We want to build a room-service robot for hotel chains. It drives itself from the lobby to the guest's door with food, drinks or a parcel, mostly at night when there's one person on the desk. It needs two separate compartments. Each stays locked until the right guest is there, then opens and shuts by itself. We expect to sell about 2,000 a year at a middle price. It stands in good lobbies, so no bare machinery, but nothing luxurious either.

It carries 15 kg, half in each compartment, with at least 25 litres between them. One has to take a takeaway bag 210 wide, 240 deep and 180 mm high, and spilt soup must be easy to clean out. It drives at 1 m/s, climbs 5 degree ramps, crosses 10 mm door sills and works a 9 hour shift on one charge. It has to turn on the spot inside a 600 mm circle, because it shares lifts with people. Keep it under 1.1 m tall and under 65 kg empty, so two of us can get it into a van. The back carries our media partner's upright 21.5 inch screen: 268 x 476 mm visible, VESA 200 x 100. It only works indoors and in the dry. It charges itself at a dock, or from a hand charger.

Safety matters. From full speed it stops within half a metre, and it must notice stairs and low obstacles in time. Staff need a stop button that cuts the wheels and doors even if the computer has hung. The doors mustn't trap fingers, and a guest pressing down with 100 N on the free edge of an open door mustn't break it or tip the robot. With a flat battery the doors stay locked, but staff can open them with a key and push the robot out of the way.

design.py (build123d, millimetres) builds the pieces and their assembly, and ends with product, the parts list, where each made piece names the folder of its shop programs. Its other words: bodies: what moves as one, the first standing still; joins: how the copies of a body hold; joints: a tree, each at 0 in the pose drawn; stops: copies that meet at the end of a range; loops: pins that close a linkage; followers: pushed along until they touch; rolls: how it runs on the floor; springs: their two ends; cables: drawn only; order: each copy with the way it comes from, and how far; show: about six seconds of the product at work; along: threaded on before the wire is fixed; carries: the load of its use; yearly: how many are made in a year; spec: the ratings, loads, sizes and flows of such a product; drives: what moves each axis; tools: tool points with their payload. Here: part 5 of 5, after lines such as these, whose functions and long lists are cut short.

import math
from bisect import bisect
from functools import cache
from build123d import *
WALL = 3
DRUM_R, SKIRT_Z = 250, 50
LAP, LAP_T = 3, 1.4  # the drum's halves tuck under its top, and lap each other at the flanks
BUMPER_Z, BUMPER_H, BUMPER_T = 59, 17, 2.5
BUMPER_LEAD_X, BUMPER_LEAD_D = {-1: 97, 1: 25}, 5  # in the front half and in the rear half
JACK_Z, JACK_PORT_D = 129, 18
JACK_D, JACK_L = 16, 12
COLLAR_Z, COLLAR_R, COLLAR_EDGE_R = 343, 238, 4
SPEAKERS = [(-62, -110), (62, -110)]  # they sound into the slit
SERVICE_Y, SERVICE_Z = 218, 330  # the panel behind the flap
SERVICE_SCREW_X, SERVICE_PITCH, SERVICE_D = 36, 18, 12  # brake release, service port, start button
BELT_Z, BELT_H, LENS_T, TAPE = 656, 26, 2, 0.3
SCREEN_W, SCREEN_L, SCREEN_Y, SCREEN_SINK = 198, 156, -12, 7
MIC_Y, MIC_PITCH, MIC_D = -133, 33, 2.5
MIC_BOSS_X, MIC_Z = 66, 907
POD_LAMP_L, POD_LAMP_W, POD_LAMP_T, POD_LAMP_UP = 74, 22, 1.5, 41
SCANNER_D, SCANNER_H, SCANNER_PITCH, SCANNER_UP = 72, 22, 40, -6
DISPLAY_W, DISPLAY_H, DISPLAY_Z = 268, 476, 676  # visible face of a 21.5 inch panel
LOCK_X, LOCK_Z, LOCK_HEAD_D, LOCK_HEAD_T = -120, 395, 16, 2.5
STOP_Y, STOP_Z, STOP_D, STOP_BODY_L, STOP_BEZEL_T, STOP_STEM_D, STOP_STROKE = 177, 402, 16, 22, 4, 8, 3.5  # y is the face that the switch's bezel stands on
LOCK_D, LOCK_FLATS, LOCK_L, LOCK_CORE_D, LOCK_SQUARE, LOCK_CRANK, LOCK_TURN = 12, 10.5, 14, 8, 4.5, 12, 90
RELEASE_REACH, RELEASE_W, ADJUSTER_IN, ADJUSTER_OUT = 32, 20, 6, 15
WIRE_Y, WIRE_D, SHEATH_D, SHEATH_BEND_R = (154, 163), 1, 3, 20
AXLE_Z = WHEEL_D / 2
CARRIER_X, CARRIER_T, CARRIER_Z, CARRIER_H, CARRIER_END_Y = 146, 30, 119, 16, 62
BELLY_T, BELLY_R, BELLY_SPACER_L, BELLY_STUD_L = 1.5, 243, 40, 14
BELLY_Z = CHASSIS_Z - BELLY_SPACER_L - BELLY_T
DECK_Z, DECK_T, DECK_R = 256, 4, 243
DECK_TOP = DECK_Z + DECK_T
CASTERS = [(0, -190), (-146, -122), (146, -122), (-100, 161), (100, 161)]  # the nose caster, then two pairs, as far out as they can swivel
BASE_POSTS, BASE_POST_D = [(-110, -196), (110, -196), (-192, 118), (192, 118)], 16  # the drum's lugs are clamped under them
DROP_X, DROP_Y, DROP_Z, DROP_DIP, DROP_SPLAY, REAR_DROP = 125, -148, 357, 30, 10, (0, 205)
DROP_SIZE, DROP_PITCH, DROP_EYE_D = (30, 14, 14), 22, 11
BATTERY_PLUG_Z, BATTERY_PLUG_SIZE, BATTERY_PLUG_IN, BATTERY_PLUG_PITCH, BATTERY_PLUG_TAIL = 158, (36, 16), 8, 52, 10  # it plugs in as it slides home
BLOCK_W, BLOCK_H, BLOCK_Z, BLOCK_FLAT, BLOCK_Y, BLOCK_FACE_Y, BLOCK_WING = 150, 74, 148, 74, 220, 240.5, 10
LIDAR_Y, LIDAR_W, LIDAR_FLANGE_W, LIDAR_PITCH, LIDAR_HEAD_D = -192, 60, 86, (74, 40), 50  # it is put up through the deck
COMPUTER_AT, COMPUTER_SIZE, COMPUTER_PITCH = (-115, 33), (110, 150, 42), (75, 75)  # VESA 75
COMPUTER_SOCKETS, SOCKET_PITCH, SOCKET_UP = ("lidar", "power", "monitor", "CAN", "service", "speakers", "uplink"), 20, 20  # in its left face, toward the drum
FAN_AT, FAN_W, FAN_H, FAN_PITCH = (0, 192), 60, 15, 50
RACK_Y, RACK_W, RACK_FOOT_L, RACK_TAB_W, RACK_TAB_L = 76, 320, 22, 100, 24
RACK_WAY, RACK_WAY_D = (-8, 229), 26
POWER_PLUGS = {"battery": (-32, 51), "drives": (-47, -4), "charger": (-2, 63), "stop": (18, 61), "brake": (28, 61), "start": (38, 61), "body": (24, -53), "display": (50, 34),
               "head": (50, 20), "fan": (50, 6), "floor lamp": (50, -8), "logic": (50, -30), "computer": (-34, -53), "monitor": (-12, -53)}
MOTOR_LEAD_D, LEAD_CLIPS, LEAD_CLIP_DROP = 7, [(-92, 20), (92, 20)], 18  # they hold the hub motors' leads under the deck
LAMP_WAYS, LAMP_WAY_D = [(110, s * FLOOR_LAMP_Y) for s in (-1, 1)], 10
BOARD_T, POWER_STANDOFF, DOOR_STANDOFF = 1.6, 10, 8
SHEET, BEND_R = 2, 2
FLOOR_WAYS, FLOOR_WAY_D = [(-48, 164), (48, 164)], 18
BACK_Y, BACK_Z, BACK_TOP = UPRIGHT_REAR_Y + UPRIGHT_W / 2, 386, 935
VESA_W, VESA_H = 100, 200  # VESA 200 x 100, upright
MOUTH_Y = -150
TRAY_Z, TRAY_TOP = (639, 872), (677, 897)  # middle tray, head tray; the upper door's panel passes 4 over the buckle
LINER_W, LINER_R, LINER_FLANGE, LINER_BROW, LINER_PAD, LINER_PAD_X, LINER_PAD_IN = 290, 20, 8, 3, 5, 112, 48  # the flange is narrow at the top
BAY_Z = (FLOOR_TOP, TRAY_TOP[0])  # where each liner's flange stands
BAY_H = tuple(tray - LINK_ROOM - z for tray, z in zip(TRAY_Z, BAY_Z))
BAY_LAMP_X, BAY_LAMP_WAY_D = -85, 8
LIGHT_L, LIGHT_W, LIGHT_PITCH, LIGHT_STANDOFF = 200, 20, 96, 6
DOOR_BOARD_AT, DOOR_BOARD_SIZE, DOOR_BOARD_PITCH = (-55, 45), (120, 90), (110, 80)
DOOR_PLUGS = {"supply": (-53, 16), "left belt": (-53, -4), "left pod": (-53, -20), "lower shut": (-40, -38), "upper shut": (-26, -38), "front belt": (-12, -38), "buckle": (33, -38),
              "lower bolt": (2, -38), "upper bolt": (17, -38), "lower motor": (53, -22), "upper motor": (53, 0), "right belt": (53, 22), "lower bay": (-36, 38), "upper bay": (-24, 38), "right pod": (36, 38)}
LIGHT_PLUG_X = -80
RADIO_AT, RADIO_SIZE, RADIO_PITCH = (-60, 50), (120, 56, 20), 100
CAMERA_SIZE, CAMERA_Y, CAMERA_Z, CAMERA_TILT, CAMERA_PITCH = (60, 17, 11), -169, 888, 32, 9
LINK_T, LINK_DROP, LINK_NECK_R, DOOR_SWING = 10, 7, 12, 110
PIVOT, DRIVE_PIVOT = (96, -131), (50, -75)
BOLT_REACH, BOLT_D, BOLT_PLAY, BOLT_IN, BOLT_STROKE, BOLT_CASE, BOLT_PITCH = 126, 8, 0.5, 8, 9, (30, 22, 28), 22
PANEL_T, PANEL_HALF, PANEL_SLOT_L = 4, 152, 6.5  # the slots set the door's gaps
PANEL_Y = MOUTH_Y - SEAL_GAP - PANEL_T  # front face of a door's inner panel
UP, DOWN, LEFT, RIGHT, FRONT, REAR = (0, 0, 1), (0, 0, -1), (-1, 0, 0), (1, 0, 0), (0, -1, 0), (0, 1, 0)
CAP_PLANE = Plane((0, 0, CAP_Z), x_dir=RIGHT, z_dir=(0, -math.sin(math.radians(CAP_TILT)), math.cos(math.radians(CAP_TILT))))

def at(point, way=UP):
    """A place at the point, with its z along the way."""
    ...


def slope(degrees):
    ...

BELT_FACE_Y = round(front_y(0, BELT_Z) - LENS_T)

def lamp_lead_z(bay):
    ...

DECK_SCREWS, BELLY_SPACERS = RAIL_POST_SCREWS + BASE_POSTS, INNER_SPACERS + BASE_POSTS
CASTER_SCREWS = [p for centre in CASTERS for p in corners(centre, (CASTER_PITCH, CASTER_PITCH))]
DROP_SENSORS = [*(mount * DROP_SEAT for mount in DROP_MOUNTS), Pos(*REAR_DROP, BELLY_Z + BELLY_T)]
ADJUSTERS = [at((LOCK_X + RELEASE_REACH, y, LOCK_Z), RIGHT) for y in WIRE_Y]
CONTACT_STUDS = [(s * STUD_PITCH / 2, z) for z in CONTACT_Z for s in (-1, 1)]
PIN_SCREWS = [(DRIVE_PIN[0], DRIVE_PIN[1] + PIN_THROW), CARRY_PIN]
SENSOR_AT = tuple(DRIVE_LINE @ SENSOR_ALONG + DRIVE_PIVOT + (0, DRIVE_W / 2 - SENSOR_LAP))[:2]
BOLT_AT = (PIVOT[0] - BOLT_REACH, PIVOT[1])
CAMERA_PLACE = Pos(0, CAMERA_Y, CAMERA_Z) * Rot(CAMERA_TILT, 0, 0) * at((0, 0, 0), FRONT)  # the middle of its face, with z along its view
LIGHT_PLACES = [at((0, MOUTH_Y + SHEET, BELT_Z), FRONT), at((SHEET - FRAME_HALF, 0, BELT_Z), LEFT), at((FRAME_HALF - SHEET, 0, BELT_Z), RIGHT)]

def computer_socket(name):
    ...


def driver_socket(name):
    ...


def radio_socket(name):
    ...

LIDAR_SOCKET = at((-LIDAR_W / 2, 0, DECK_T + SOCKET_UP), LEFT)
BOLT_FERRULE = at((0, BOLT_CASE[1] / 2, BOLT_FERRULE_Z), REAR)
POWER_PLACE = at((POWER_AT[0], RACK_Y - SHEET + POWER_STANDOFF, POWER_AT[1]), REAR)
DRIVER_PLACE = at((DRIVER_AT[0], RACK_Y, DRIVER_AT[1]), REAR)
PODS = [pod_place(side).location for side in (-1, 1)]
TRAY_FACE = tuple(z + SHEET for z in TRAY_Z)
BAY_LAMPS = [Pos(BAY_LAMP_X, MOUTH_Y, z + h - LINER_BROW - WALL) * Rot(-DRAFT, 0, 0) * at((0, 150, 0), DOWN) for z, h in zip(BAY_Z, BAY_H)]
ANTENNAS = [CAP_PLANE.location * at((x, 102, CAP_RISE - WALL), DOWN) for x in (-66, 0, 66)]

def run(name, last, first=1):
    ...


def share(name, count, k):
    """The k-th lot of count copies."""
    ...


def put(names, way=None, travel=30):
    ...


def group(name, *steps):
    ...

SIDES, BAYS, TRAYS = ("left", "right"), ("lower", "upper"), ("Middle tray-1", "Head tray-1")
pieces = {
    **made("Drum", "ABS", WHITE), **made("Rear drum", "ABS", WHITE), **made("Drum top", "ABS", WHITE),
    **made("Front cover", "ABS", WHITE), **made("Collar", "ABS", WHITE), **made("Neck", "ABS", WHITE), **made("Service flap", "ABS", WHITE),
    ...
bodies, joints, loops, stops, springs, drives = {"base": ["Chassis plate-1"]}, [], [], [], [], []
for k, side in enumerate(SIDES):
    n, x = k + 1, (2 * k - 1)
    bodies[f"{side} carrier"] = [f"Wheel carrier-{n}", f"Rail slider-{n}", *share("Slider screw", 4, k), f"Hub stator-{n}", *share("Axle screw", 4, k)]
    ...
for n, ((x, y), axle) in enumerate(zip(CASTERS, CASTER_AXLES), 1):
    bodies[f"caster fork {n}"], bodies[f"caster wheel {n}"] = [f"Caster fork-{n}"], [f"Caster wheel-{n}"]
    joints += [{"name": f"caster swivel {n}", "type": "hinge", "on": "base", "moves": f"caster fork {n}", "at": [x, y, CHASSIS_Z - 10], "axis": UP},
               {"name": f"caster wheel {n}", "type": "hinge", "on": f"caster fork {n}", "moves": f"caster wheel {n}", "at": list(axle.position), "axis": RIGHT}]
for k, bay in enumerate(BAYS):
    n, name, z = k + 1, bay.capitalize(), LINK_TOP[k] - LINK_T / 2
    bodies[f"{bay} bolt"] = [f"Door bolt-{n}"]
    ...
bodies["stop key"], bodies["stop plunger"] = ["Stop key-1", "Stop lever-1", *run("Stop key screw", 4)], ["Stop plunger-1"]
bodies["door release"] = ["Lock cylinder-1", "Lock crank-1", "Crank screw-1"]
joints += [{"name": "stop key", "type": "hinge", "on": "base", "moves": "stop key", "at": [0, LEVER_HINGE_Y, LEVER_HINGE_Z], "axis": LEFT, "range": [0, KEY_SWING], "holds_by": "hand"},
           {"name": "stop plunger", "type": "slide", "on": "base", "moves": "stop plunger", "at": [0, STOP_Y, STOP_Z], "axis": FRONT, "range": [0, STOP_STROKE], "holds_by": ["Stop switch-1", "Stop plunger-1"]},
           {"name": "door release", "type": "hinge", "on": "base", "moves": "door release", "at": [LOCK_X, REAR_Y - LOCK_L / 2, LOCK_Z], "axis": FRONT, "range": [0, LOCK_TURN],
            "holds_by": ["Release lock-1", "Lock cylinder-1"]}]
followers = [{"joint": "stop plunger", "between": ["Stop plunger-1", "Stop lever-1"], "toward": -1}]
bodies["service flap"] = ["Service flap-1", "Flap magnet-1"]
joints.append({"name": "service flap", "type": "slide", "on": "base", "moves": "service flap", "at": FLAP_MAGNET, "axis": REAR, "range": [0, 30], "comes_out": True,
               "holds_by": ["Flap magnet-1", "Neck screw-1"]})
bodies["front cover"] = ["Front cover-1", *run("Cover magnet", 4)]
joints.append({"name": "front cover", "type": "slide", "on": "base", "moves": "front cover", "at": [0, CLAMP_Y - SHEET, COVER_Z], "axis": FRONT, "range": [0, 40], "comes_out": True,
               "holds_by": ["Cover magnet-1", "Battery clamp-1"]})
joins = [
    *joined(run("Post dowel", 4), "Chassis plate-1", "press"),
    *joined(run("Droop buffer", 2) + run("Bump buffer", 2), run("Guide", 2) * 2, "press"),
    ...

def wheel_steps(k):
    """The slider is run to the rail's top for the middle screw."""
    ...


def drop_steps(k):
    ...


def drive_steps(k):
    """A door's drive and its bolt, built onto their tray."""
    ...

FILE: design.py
def drum_steps(k):
    """A half slides in low, and is lifted under the drum's top."""
    name, way = ("Drum", "Rear drum")[k], 2 * k - 1
    return [group(name.lower(), put(f"{name}-1"), {"put": [f"Bumper strip-{k + 1}"], "in_place": "wound"}), {"put": [f"@{name.lower()}"], "path": [[0, 0, -LAP - 0.5], [0, way * (DRUM_R + 10), 0]]},
            put(share("Lug washer", 2, k), DOWN, 5), put(share("Lug screw", 2, k), DOWN, 20)]


def shell_steps(k):
    n, out, inward, side = k + 1, (LEFT, RIGHT)[k], (RIGHT, LEFT)[k], SIDES[k]
    return [group(f"{side} flank", put(f"{side.capitalize()} shell-1"), put(f"Side lens-{n}", out), put([f"Side scanner-{n}", f"Pod lamp-{n}"], out), put(share("Scanner screw", 2, k), inward, 15),
                  put(f"Pod cover-{n}", out), put(share("Pod screw", 2, k), inward, 15), put(f"Pod lens-{n}", out, 10)),
            put(f"@{side} flank", out, 200), put(share("Shell screw", 6, k), inward, 35)]


def bay_steps(k):
    bay, name = BAYS[k], BAYS[k].capitalize()
    ways = [[[0, 0, 30], [-55 - x, -110 - y, 0], [0, SCREEN_Y + 110, 0], [0, 0, 120]] if k else [[0, 0, 80], [0, -160, 0]] for x, y in PIN_SCREWS]
    sill = [put("Sill-1", FRONT, 90), put(run("Sill screw", 3), UP, 12)] if k == 0 else []
    return [group(f"{bay} bay", put(f"{name} liner-1"), put(f"{name} seal-1", FRONT, 10), put(f"Bay lamp-{k + 1}", FRONT, 280), put(f"Liner grommet-{k + 1}", FRONT, 10)),
            put(f"@{bay} bay", FRONT, 390), put(share("Liner screw", 4, k), FRONT, 20), *sill, {"put": [f"Spill tray-{k + 1}"], "path": [[0, 0, 10], [0, -300, 0]]},
            group(f"{bay} door", put(f"{name} door panel-1"), put(share("Shelf clinch nut", 2, k), DOWN, 8), put(f"{name} door-1", FRONT), put(share("Door screw", 4, k), REAR, 15)),
            put(f"@{bay} door", FRONT, 160), *[{"put": [screw], "path": way} for screw, way in zip(share("Pin screw", 2, k), ways)]]


order = [
    put("Chassis plate-1"), put(run("Post dowel", 4), UP, 15),
    *[put([f"Caster plate-{n}", f"Caster fork-{n}", f"Caster wheel-{n}"], DOWN) for n in range(1, len(CASTERS) + 1)],
    put(run("Caster screw", len(CASTER_SCREWS)), DOWN, 15),
    *wheel_steps(0), *wheel_steps(1), put(run("Post screw", 2) + run("Guide screw", 2), DOWN, 20),
    put(run("Spring", 2), UP, 105), put(run("Spring washer", 2), UP, 40), put(run("Spring nut", 2), UP, 40),
    put(run("Base post", len(BASE_POSTS)), UP), put(run("Belly spacer", len(BELLY_SPACERS)), DOWN, 20),
    put("Battery tray-1", UP, 170), group("strap", put("Battery strap-1"), put(run("Strap clinch nut", 2), REAR, 5)), put("@strap", UP, 100), put(run("Strap screw", 4), UP, 12),
    group("electrics", put("Electrics panel-1"), put(run("Tab clinch nut", 2), DOWN, 5), put(run("Panel clinch nut", 4) + run("Power board standoff", 4), FRONT, 12), put(run("Panel clinch nut", 6, 5), REAR, 5),
          put("Panel grommet-1", REAR, 10), put("Battery plug-1", FRONT), put(run("Battery plug screw", 2), FRONT), put(["Wheel driver-1", "Power board-1"], REAR),
          put(run("Driver screw", 4) + run("Power board screw", 4), REAR)),
    put("@electrics", REAR), put(run("Panel foot screw", 3), UP, 12),
    put("Charge bracket-1", UP), put(run("Charge bracket screw", 2), UP, 12),
    group("charge port", put("Charge block-1"), put(run("Charge contact", 2), REAR, 5), put(run("Contact stud", 4), REAR, 12), put(run("Contact nut", 4), FRONT, 10),
          put(run("Lug nut", 2), FRONT, 10), put("Charge jack-1", REAR, 20), put("Jack nut-1", FRONT, 15)),
    put("@charge port", REAR), put(run("Charge block screw", 4), FRONT, 15),
    group("deck", put("Deck plate-1"), put(run("Deck clinch nut", 4), DOWN, 12), put("Trunk grommet-1", UP, 10), put(run("Slit post", 4), UP), put(run("Slit post screw", 4), DOWN, 20),
          put("Computer-1", UP), put(run("Deck unit screw", 4), DOWN, 15), put("Lidar-1", DOWN, 90), put(run("Lidar screw", 4), DOWN, 12),
          put("Fan-1", DOWN), put(run("Fan screw", 4), DOWN), put(run("Lead clip", 2), DOWN, 10)),
    put("@deck", UP), put(run("Deck screw", len(DECK_SCREWS)) + run("Tab screw", 2), UP, 20),
    group("belly", put("Belly plate-1"), put(run("Belly grommet", 2), UP, 10), put("Drop sensor-3", UP), put(share("Drop sensor screw", 2, 2), DOWN, 10), put(run("Floor lamp", 2), DOWN, 5)),
    put("@belly", DOWN, 80), put(run("Belly screw", 2), DOWN, 15),
    group("drum top", put("Drum top-1"),
          *[step for n in (1, 2) for step in (group(f"neck bracket {n}", put(f"Neck bracket-{n}"), put(f"Neck clinch nut-{n}", FRONT, 5)), put(f"@neck bracket {n}", UP))],
          put(run("Neck bracket screw", 2), UP, 15)),
    put("@drum top", UP, 125), put(run("Drum screw", 4), UP, 70),
    group("frame", put("Floor plate-1"), put(run("Floor grommet", 2) + run("Riser grommet", 2), UP, 10), put(run("Floor clinch nut", 5), DOWN, 5),
          put(run("Upright dowel", 4), UP, 10), put(run("Upright", 4), UP), put(run("Upright screw", 4), DOWN, 20), *drop_steps(0), *drop_steps(1),
          group("collar", put("Collar-1"), put(run("Speaker", 2), UP)), put("@collar", DOWN), put(run("Collar screw", 4), UP, 20),
          put("Stop bracket-1", UP), put(run("Stop bracket screw", 2), UP, 12), put(["Stop switch-1", "Stop plunger-1"], REAR), put("Stop lock ring-1", FRONT),
          group("stop key", put("Stop lever-1"), put("Stop key-1", REAR), put(run("Stop key screw", 4), FRONT, 15)), put("@stop key", REAR, 50),
          put(run("Lever screw", 2), LEFT, 12), put(run("Lever screw", 4, 3), RIGHT, 12)),
    put("@frame", UP, 70), put(run("Slit post screw", 8, 5), UP, 20),
    group("neck", put("Neck-1"), put(["Service button-1", "Service port-1"], REAR), put(run("Panel nut", 2), FRONT, 20), put("Brake switch-1", REAR)), put("@neck", REAR, 150),
    put(run("Neck screw", 2), REAR, 20), put(run("Neck end screw", 2), FRONT, 240),
    group("flap", put("Service flap-1"), put("Flap magnet-1", FRONT, 6)), put("@flap", REAR, 20),
    group("middle tray", put(TRAYS[0]), put(run("Door board standoff", 4), DOWN, 10),
          *[step for k, (out, inward) in enumerate(((FRONT, REAR), (LEFT, RIGHT), (RIGHT, LEFT)))
            for step in (put(share("Light board standoff", 2, k), inward, 8), put(f"Light board-{k + 1}", out, 10), put(share("Light board screw", 2, k), out, 10))],
          group("front lens", put("Front lens-1"), put("Buckle display-1", REAR)), put("@front lens", FRONT), put(run("Lens screw", 2), REAR, 15),
          put("Door board-1", UP), put(run("Door board screw", 4), UP, 10), *drive_steps(0)),
    put("@middle tray", UP, 290), put(run("Tray screw", 2), LEFT), put(run("Tray screw", 4, 3), RIGHT),
    group("head tray", put(TRAYS[1]),
          group("camera", put("Camera bracket-1"), put(run("Camera clinch nut", 2), FRONT, 5), put("Depth camera-1", FRONT), put(run("Camera screw", 2), LEFT, 10), put(run("Camera screw", 4, 3), RIGHT, 10)),
          put("@camera", FRONT), put(run("Camera bracket screw", 2), REAR, 10),
          *[step for k in (0, 1) for step in (group(f"guard {k + 1}", put(f"Link guard-{k + 1}"), put(share("Guard standoff", 2, k), FRONT, 20)), put(f"@guard {k + 1}", FRONT))],
          put(run("Guard screw", 4), REAR, 10), put("Camera window-1", FRONT), put(run("Window screw", 2), REAR, 15),
          put("Radio unit-1", UP), put(run("Radio screw", 2), DOWN, 10), *drive_steps(1)),
    put("@head tray", UP, 60), put(run("Tray screw", 6, 5), LEFT), put(run("Tray screw", 8, 7), RIGHT),
    group("back", put("Back plate-1"), put(run("Back clinch nut", 6) + run("Liner clinch nut", 8), REAR, 5)),
    put("@back", UP, 560), put(run("Back screw", 6), FRONT), put("Rear display-1", REAR), put(run("Display screw", 4), FRONT, 15),
    group("rear panel", put("Rear panel-1"), put(["Release lock-1", "Lock cylinder-1"], REAR),
          group("release", put("Release bracket-1"), *[step for n in (1, 2) for step in (group(f"adjuster {n}", put(f"Cable adjuster-{n}"), put(f"Adjuster nut-{n}", LEFT, 12)), put(f"@adjuster {n}", RIGHT, 12))]),
          put("@release", FRONT, 15), put("Panel nut-3", FRONT, 15), put("Lock crank-1", FRONT, 5), put("Crank screw-1", FRONT, 10)),
    put("@rear panel", REAR, 90), put(run("Rear panel screw", 4), FRONT, 20),
    *shell_steps(0), *shell_steps(1),
    group("cap", put("Cap-1"), put(run("Cap insert", 4), DOWN, 12), put(run("Cap post", 4), DOWN, 12), put(["Microphone bar-1", *run("Antenna", 3)], DOWN, 60),
          put(run("Microphone screw", 2), DOWN, 15)),
    put("@cap", UP, 90), {"put": run("Cap screw", 4), "path": [[0, 0, -70], [0, -320, 0]]},
    *bay_steps(0), *bay_steps(1), put("Touch screen-1", CAP_PLANE.z_dir, 30), put("Buckle ring-1", FRONT, 10), put("Buckle window-1", FRONT, 10),
    *drum_steps(0), *drum_steps(1),
    put("Battery-1", FRONT, 320), group("clamp", put("Battery clamp-1"), put("Battery pad-1", REAR, 10)), put("@clamp", FRONT, 50), put(run("Clamp screw", 2), FRONT, 45),
    group("front cover", put("Front cover-1"), put(run("Cover magnet", 4), REAR, 6)), put("@front cover", FRONT, 40),
]


BLACK, RED, GREY = "black rubber", "red rubber", "grey rubber"
UNDER_Z, DUCT_Z, RISE_X, OVER_Z, ABOVE_Z = 80, 361, 168, TRAY_TOP[0] + 4, TRAY_TOP[1] + 5  # under the chassis; inside the collar; beside the bays; over the rims of both trays
MOTOR_END_Y, XT60_PITCH, EDGE_Z = DRIVE_PIVOT[1] + 110, 7.2, BUMPER_Z + BUMPER_H / 2


def lead(d, finish, *points, end="base", r=0):
    """A cable along straight runs, with a bend of over three diameters, or of r, at each corner; its last run is on the body named."""
    points = [Vector(*p) for p in points]
    ways = [(b - a).normalized() for a, b in zip(points, points[1:])]
    room = [(b - a).length * (0.95 if k in (0, len(ways) - 1) else 0.48) for k, (a, b) in enumerate(zip(points, points[1:]))]
    stations = [(points[0], ways[0])]
    for k, corner in enumerate(points[1:-1]):
        cut = min(max(3.4 * d, r) * max(slope(ways[k].get_angle(ways[k + 1]) / 2), 0.5), room[k], room[k + 1])
        stations += [(corner - ways[k] * cut, ways[k]), (corner + ways[k + 1] * cut, ways[k + 1])]
    stations.append((points[-1], ways[-1]))
    return {"d": d, "finish": finish, "through": [[end if k > len(stations) - 4 else "base", list(p), list(way)] for k, (p, way) in enumerate(stations)]}


def out_of(socket, length, sunk=4):
    """From the floor of a socket, along its plug, to the corner of the first bend."""
    return [tuple((socket * Pos(0, 0, z)).position) for z in (-sunk, length)]


def power_plug(name, length, aside=(0, 0)):
    return out_of(POWER_PLACE * Pos(*POWER_PLUGS[name], BOARD_T) * Pos(*aside), length, 0)


def door_plug(name, length):
    return out_of(Pos(*DOOR_BOARD_AT, TRAY_Z[0] + DOOR_STANDOFF + BOARD_T) * Pos(*DOOR_PLUGS[name]), length, 0)

def battery_plug(x, z, length):
    return out_of(at((x, RACK_Y - SHEET + BATTERY_PLUG_TAIL, BATTERY_PLUG_Z + z), REAR), length, 0)


def driver_port(name, length):
    return out_of(DRIVER_PLACE * driver_socket(name), length)


def computer_port(name):
    return out_of(Pos(*COMPUTER_AT, DECK_TOP) * computer_socket(name), 36)


def computer_to_trunk(name, z, x, y):
    """Round the computer's corner and the slit post, at a height of its own, to a place in the trunk."""
    return [*computer_port(name), (-184, 138, z), (-124, 164, z), (x, y, z)]


def hub_port(name, length):
    return out_of(Pos(*RADIO_AT, TRAY_FACE[1]) * radio_socket(name), length)


def in_pod(k, *points):
    return [tuple((PODS[k] * Pos(*p)).position) for p in points]


def to_hub_motor(side):
    """Through the panel, over the battery and through its clip; then down in a bow for the suspension, and into the hollow axle."""
    x, bow_x, clip_y, clip_z = RACK_WAY[0] + side * 4.5, side * (CARRIER_X - 24), LEAD_CLIPS[0][1], DECK_Z - LEAD_CLIP_DROP
    port = driver_port(f"{SIDES[side > 0]} motor", 50 + 4.5 * side)
    return [*port, (x, port[1][1], RACK_WAY[1]), (x, clip_y, clip_z - 3), (side * 70, clip_y, clip_z), (bow_x, clip_y, clip_z), (bow_x, 58, 165), (bow_x, 0, AXLE_Z), (side * (CARRIER_X + CARRIER_T + 10), 0, AXLE_Z)]


def to_underside(x, z=UNDER_Z):
    """Down through the chassis' rear window."""
    return [(x, 150, 125), (x, 150, z)]


def to_stop_switch(side):
    """Up through the floor, round the lever, and through the back plate's notch into the switch's plug."""
    x, y = FLOOR_WAYS[side > 0][0] - side * 3, FLOOR_WAYS[0][1]
    return [(x, y, DUCT_Z), (x, y, STOP_Z), (x, BACK_Y - 3, STOP_Z), (side * 3, BACK_Y - 3, STOP_Z), (side * 3, STOP_Y - STOP_BODY_L, STOP_Z)]


def bowden(k, *way):
    """The sheath, from its adjuster up behind the back plate to the bolt's ferrule; and the bare wire, from the lock's crank into the sheath."""
    y, (seat, corner) = WIRE_Y[k], out_of(ADJUSTERS[k] * Pos(0, 0, ADJUSTER_OUT), SHEATH_BEND_R, 5)
    rise = [(corner[0], y, 470), (-84, y, 530)]
    sheath = lead(SHEATH_D, BLACK, seat, corner, *rise, *way, *out_of(Pos(*BOLT_AT, TRAY_FACE[k]) * BOLT_FERRULE, 40, 0)[::-1], r=SHEATH_BEND_R)
    pin, mouth = Vector(LOCK_X + 2, y, LOCK_Z + LOCK_CRANK), Vector(LOCK_X + RELEASE_REACH - ADJUSTER_IN, y, LOCK_Z)
    return sheath, {"d": WIRE_D, "finish": "stainless steel", "through": [["door release", list(pin), list((mouth - pin).normalized())], ["base", list(mouth), RIGHT], ["base", seat, RIGHT]]}


def to_start_button(x, y, up):
    return [(x, y, SERVICE_Z + up), (SERVICE_PITCH, 175, SERVICE_Z + up), (SERVICE_PITCH, SERVICE_Y + WALL - 16, SERVICE_Z + up)]


def to_bolt(k):
    """Into the solenoid's rear face."""
    return out_of(at((BOLT_AT[0] - 9, BOLT_AT[1] + BOLT_CASE[1] / 2, TRAY_FACE[k] + 14), REAR), 24, 0)[::-1]


def to_light_board(k):
    return [tuple((LIGHT_PLACES[k] * Pos(LIGHT_PLUG_X, 0, z)).position) for z in (-20, LIGHT_STANDOFF)]


def to_bay_lamp(k):
    z = lamp_lead_z(k)
    return [(BAY_LAMP_X, BACK_Y - 1.6, z + (-1.5, 1.5)[k]), (BAY_LAMP_X, 122, z), tuple((BAY_LAMPS[k] * Pos(0, -110, 1.5)).position)]


# Rails, none of them shown:
#   24 V from the battery, 29 A peak, through its 30 A fuse and the shunts of the power board. Battery and wheel driver have single cores of 4 mm2, 4.5 across.
#   Charging at 7.5 A: the dock's contacts and the 12 A hand socket each feed through an ideal diode, so both are dead from outside, and then through a 10 A fuse.
#   24 V drive rail, through the relay: 2 x 12 A peak to the wheel driver, and 2 x 1 A, fused, to the door board's bridges.
#   24 V, 0.5 A, from before the relay: the wheel driver's logic, encoders and limit inputs, which so stay alive in a stop.
#   12 V, 2 x 3 A, from the power board: one for the computer and through it the lidar, one for rear display, fan and floor lamps.
#   5 V, 3 A, from the power board: the radio unit's hub, and through it depth camera, touch screen, microphones and side scanners.
#   24 V, 1.5 A, to the door board, which makes its own 12 V for lamps and bolts, and 5 V for its controller and the encoders.
# Stop: the switch's first contact drops a self-holding relay on the power board, and with it the drive relay; its second trips the wheel driver's latching stop input.
#   Only the start button behind the flap pulls the holding relay in again; its other pole works the battery's on/off input. The computer's watchdog drops the drive relay too.
# Hub motors, with their Hall sensors and encoders: wheel driver, one hybrid cable each. In a stop, and without power, its relays short their windings.
#   Each motor's rectified shorting loop runs through one pole of the brake switch, which stays open when it is set, and so frees the wheels without any supply.
#   Its third pole lies in line with the stop switch: while the brake is released both relays are dead and the start button does nothing, so the robot cannot drive.
# Drop sensors and both safety edges: the wheel driver's limit inputs, which brake without the computer. The side scanners sweep upright planes over the wheels' tracks.
# Door motors with their encoders: two bridges on the door board, which reverses a door that stalls. They give 2 N m, and 5 only in the last 5 mm, where the door sensor is covered.
#   With its bolt lifted by the release lock, a door is pushed off its seal, and is drawn open with 4 N. The gearmotor's clutch guards the gears against a shove.
# Bolts, which are drawn only while a door moves, door sensors, belt, pod and bay lamps, buckle display: door board. Lidar, service port and speakers: computer.
cables = [
    # supply
    *[lead(4.5, colour, *battery_plug(s * 10, 0, 46 - 4 * s), *power_plug("battery", 45 - 4 * s, (-s * XT60_PITCH / 2, 0))[::-1]) for colour, s in ((RED, 1), (BLACK, -1))],
    *[lead(4.5, colour, *power_plug("drives", 52 + 3 * s, (0, s * XT60_PITCH / 2)), *driver_port(name, 36 + 3 * s)[::-1]) for colour, s, name in ((RED, 1, "plus"), (BLACK, -1, "minus"))],
    lead(2.5, RED, *power_plug("logic", 62), *driver_port("logic", 44)[::-1]),
    lead(2, GREY, *battery_plug(0, 4, 28), (12, 146, 235), *to_start_button(12, 146, -2.5)),
    lead(2, GREY, *power_plug("start", 34), (20, 146, 228), *to_start_button(20, 146, 2.5)),
    *[lead(3, colour, *power_plug("charger", 72 + 6 * k, (4 * k - 6, 0)), (x, 186, z), (x, BLOCK_FACE_Y - 8, z)) for k, (colour, (x, z)) in enumerate(((RED, CONTACT_STUDS[3]), (BLACK, CONTACT_STUDS[0])))],
    lead(5, BLACK, *power_plug("charger", 86, (4, 0)), (0, 184, JACK_Z), (0, BLOCK_FACE_Y - JACK_L, JACK_Z)),
    lead(4, RED, *computer_to_trunk("power", 274, -38, 124), (-38, 124, 240), *power_plug("computer", 38)[::-1]),
    lead(2.5, GREY, *computer_to_trunk("monitor", 286, -30, 131), (-30, 131, 244), *power_plug("monitor", 46)[::-1]),
    lead(2, BLACK, *power_plug("fan", 40), (60, FAN_AT[1], DECK_Z - FAN_H / 2), (FAN_W / 2, FAN_AT[1], DECK_Z - FAN_H / 2)),
    # drives and stop
    *[lead(MOTOR_LEAD_D, BLACK, *to_hub_motor(s), end=f"{side} carrier") for side, s in zip(SIDES, (-1, 1))],
    lead(3, GREY, *computer_to_trunk("CAN", 269, -49, 134), (-49, 134, 238), *driver_port("CAN", 31)[::-1]),
    lead(3, RED, *power_plug("stop", 30), (36, 140, 225), (36, 140, DUCT_Z), *to_stop_switch(1)),
    lead(2, RED, *driver_port("stop", 36), (-42, 143, 240), (-42, 143, DUCT_Z), *to_stop_switch(-1)),
    lead(6, BLACK, *driver_port("brake", 62), (-SERVICE_PITCH - 10, 166, 200), (-SERVICE_PITCH, 144, 245), (-SERVICE_PITCH, 144, SERVICE_Z), (-SERVICE_PITCH, SERVICE_Y + WALL - 17, SERVICE_Z)),
    lead(2, RED, *power_plug("brake", 42), (28, 132, 232), (28, 132, SERVICE_Z - 7), (6 - SERVICE_PITCH, 180, SERVICE_Z), (6 - SERVICE_PITCH, SERVICE_Y + WALL - 17, SERVICE_Z)),
    # sensors and lamps of the base
    lead(4, BLACK, *computer_port("lidar"), (-202, -104, DECK_TOP + SOCKET_UP), (-110, LIDAR_Y, DECK_TOP + SOCKET_UP), out_of(Pos(0, LIDAR_Y, DECK_Z) * LIDAR_SOCKET, 0)[0]),
    *[lead(2, GREY, *driver_port(f"{side} drop", 46 - 5 * k), (-8, 129 - 6 * k, 236), (-8, 129 - 6 * k, 366), (s * 100, 60, 366), (s * 100, -90, 366), *out_of(DROP_SENSORS[k] * Pos(0, 0, DROP_SIZE[2]), 9, 0)[::-1])
      for k, (side, s) in enumerate(zip(SIDES, (-1, 1)))],
    lead(2, GREY, *driver_port("rear drop", 36), *to_underside(-26), (*REAR_DROP, UNDER_Z), (*REAR_DROP, BELLY_Z + BELLY_T + DROP_SIZE[2])),
    lead(2, BLACK, *driver_port("front edge", 32), *to_underside(-20, EDGE_Z), (-20, 90, EDGE_Z), (76, -130, EDGE_Z), (BUMPER_LEAD_X[-1], -196, EDGE_Z), (BUMPER_LEAD_X[-1], -math.sqrt(DRUM_R ** 2 - BUMPER_LEAD_X[-1] ** 2), EDGE_Z)),
    lead(2, BLACK, *driver_port("rear edge", 28), *to_underside(-14, EDGE_Z), (BUMPER_LEAD_X[1], 185, EDGE_Z), (BUMPER_LEAD_X[1], math.sqrt(DRUM_R ** 2 - BUMPER_LEAD_X[1] ** 2), EDGE_Z)),
    *[lead(2, GREY, *power_plug("floor lamp", 52, (0, 1.25 * s)), *to_underside(30 + 3 * s), (30 + 3 * s, 90, UNDER_Z), (x - 16, y, UNDER_Z), (x + 1, y, UNDER_Z), (x + 1, y, BELLY_Z - 5), (x - 10, y, BELLY_Z - 1.5))
      for s, (x, y) in zip((-1, 1), LAMP_WAYS)],
    lead(2, GREY, *computer_to_trunk("service", 296, -8, 146), (-8, 146, SERVICE_Z), (0, 175, SERVICE_Z), (0, SERVICE_Y + WALL - 16, SERVICE_Z)),
    *[lead(2, GREY, *computer_to_trunk("speakers", 300 + 2 * k, -20 + 4 * k, 122), (-20 + 4 * k, 122, 370), (x, y + 30, 370), (x, y + 14, COLLAR_Z + WALL + 16)) for k, (x, y) in enumerate(SPEAKERS)],
    # up into the body
    lead(5, BLACK, *power_plug("body", 38), (4, 126, 222), (4, 126, DUCT_Z - 8), (-60, 112, DUCT_Z - 8), (-RISE_X, 70, DUCT_Z - 8), (-RISE_X, 70, OVER_Z), *door_plug("supply", 29)[::-1]),
    lead(4, RED, *power_plug("display", 56), (2, 139, 232), (2, 139, DUCT_Z - 7), (51, 164, DUCT_Z - 7), (51, 164, 412), (84, 158, 450), (84, 158, 846), (-48, 159, 846), (-48, 159, DISPLAY_Z + VESA_H / 2 + 26)),
    lead(4, RED, *power_plug("head", 46), (46, 128, 236), (46, 128, DUCT_Z), (RISE_X, 76, DUCT_Z), (RISE_X, 76, ABOVE_Z), (110, 122, ABOVE_Z), *hub_port("supply", 44)[::-1]),
    lead(5, BLACK, *computer_to_trunk("uplink", 291, -28, 141), (-28, 141, DUCT_Z), (-RISE_X, 40, DUCT_Z), (-RISE_X, 40, 740), (-RISE_X, 112, 820), (-RISE_X, 112, ABOVE_Z + 3), (-135, 126, ABOVE_Z + 3), *hub_port("uplink", 48)[::-1]),
    # doors
    lead(4, BLACK, *door_plug("lower motor", 26), (10, 60, 672), (DRIVE_PIVOT[0], 60, TRAY_FACE[0] + 17.5), (DRIVE_PIVOT[0], MOTOR_END_Y, TRAY_FACE[0] + 17.5)),
    lead(4, BLACK, *door_plug("upper motor", 28), (120, 88, OVER_Z), (RISE_X, 88, OVER_Z), (RISE_X, 88, ABOVE_Z + 5), (DRIVE_PIVOT[0], 70, ABOVE_Z + 5), (DRIVE_PIVOT[0], 40, TRAY_FACE[1] + 17.5), (DRIVE_PIVOT[0], MOTOR_END_Y, TRAY_FACE[1] + 17.5)),
    lead(2.5, GREY, *door_plug("lower shut", 26), (*SENSOR_AT, 675), (*SENSOR_AT, TRAY_FACE[0] + 22)),
    lead(2.5, GREY, *door_plug("upper shut", 22), (-130, -70, OVER_Z), (-RISE_X + 4, -70, OVER_Z), (-RISE_X + 4, -70, ABOVE_Z + 2), (*SENSOR_AT, 908), (*SENSOR_AT, TRAY_FACE[1] + 22)),
    lead(3, BLACK, *door_plug("lower bolt", 22), *to_bolt(0)),
    lead(3, BLACK, *door_plug("upper bolt", 28), (-130, -62, OVER_Z), (-RISE_X + 4, -62, OVER_Z), (-RISE_X + 4, -62, ABOVE_Z + 2), (-70, -66, ABOVE_Z), *to_bolt(1)),
    *bowden(0, (-84, WIRE_Y[0], OVER_Z), (-84, 90, OVER_Z), (BOLT_AT[0], -20, OVER_Z)),
    *bowden(1, (-84, WIRE_Y[1], 812), (-64, WIRE_Y[1], 850), (-64, WIRE_Y[1], TRAY_TOP[1]), (-64, 10, TRAY_TOP[1])),
    # lamps of the body
    *[lead(2, GREY, *door_plug(name, 18), *way, *to_light_board(k)) for k, (name, way) in enumerate((("front belt", [(-70, -100, 664)]), ("left belt", []), ("right belt", [(90, 76, 667), (110, -60, BELT_Z)])))],
    lead(2, GREY, *door_plug("buckle", 18), (-50, -100, 666), (-76, -132, BELT_Z + 4), (-77, -151.5, BELT_Z + 4), (-50, -152, BELT_Z - 14), (-30, -162, BELT_Z - 12), (-20, BELT_FACE_Y + WALL + 4, BELT_Z)),
    lead(2, GREY, *door_plug("lower bay", 17), (BAY_LAMP_X, BACK_Y - 1.6, 665), *to_bay_lamp(0)),
    lead(2, GREY, *door_plug("upper bay", 21), (BAY_LAMP_X, BACK_Y - 1.6, 669), *to_bay_lamp(1)),
    *[lead(2, GREY, *door_plug(f"{side} pod", 21), (s * 130, 50, OVER_Z), (s * 162, 50, OVER_Z), (s * 162, 50, 800), *in_pod(k, (s * 36, POD_LAMP_UP - 5, -30), (s * 36, POD_LAMP_UP - 5, 5), (s * 28, POD_LAMP_UP, 1.5)))
      for k, (side, s) in enumerate(zip(SIDES, (-1, 1)))],
    # head
    lead(3.5, BLACK, *hub_port("camera", 40), (0, -80, 886), (0, -135, 894), (0, MOUTH_Y - 2, 893), tuple((CAMERA_PLACE * Pos(0, -4, -CAMERA_SIZE[2])).position)),
    lead(3, BLACK, *hub_port("screen", 32), (-50, -10, 927)),
    lead(2.5, BLACK, *hub_port("microphones", 40), (-54, -100, 884), (-54, MIC_Y, 884), (-54, MIC_Y, MIC_Z - 2.5)),
    *[lead(2.5, BLACK, *hub_port(f"{side} scanner", 30), (s * 140, y, ABOVE_Z + 2), (s * 164, 10, ABOVE_Z + 2), (s * 164, 10, 850), *in_pod(k, (0, SCANNER_UP, -41), (0, SCANNER_UP, 0)))
      for k, (side, s, y) in enumerate(zip(SIDES, (-1, 1), (-8, 24)))],
    *[lead(1.2, BLACK, *hub_port(f"antenna {k}", 20), (place.position.X, 100, 925), tuple((place * Pos(0, 0, 1)).position)) for k, place in enumerate(ANTENNAS, 1)],
]

product = {
    "name": "Hotel delivery robot",
    "yearly": 2000,
    "pieces": pieces,
    "bodies": bodies,
    "joins": joins,
    "joints": joints,
    "loops": loops,
    "stops": stops,
    "followers": followers,
    "springs": springs,
    "drives": drives,
    "cables": cables,
    "order": order,
    "rolls": {"along": FRONT, "wheels": [["left wheel", "Tyre-1"], ["right wheel", "Tyre-2"], *[[f"caster wheel {n}", f"Caster wheel-{n}"] for n in range(1, len(CASTERS) + 1)]]},
    "tools": [{"on": f"{bay.capitalize()} liner-1", "at": [0, 0, z + LINER_FLANGE + WALL + 60], "payload_kg": 7.5} for bay, z in zip(BAYS, BAY_Z)],
    "carries": [{"on": [f"{bay.capitalize()} liner-1"], "newtons": 75} for bay in BAYS],
    "show": [{"move": {"roll": 450}, "seconds": 1.3}, {"light": True, "seconds": 0.2}, {"move": {"upper bolt": BOLT_STROKE, "lower bolt": BOLT_STROKE}, "seconds": 0.2},
             {"move": {"upper door": DOOR_SWING}, "seconds": 1.2}, {"move": {"lower door": DOOR_SWING}, "seconds": 1.2}, {"move": {"upper door": 0, "lower door": 0}, "seconds": 1.2},
             {"move": {"upper bolt": 0, "lower bolt": 0}, "seconds": 0.2}, {"move": {"roll": 0}, "seconds": 1.3}],
    "spec": {"grams": 50000, "size": [505, 505, 960], "volts": 24, "watts": 72, "run_hours": 9, "ip": 20,
             "loads": [{"on": f"{bay.capitalize()} door panel-1", "newtons": 100, "way": DOWN, "at": [PANEL_HALF, PANEL_Y, z + h / 2]} for bay, z, h in zip(BAYS, BAY_Z, BAY_H)]},
}
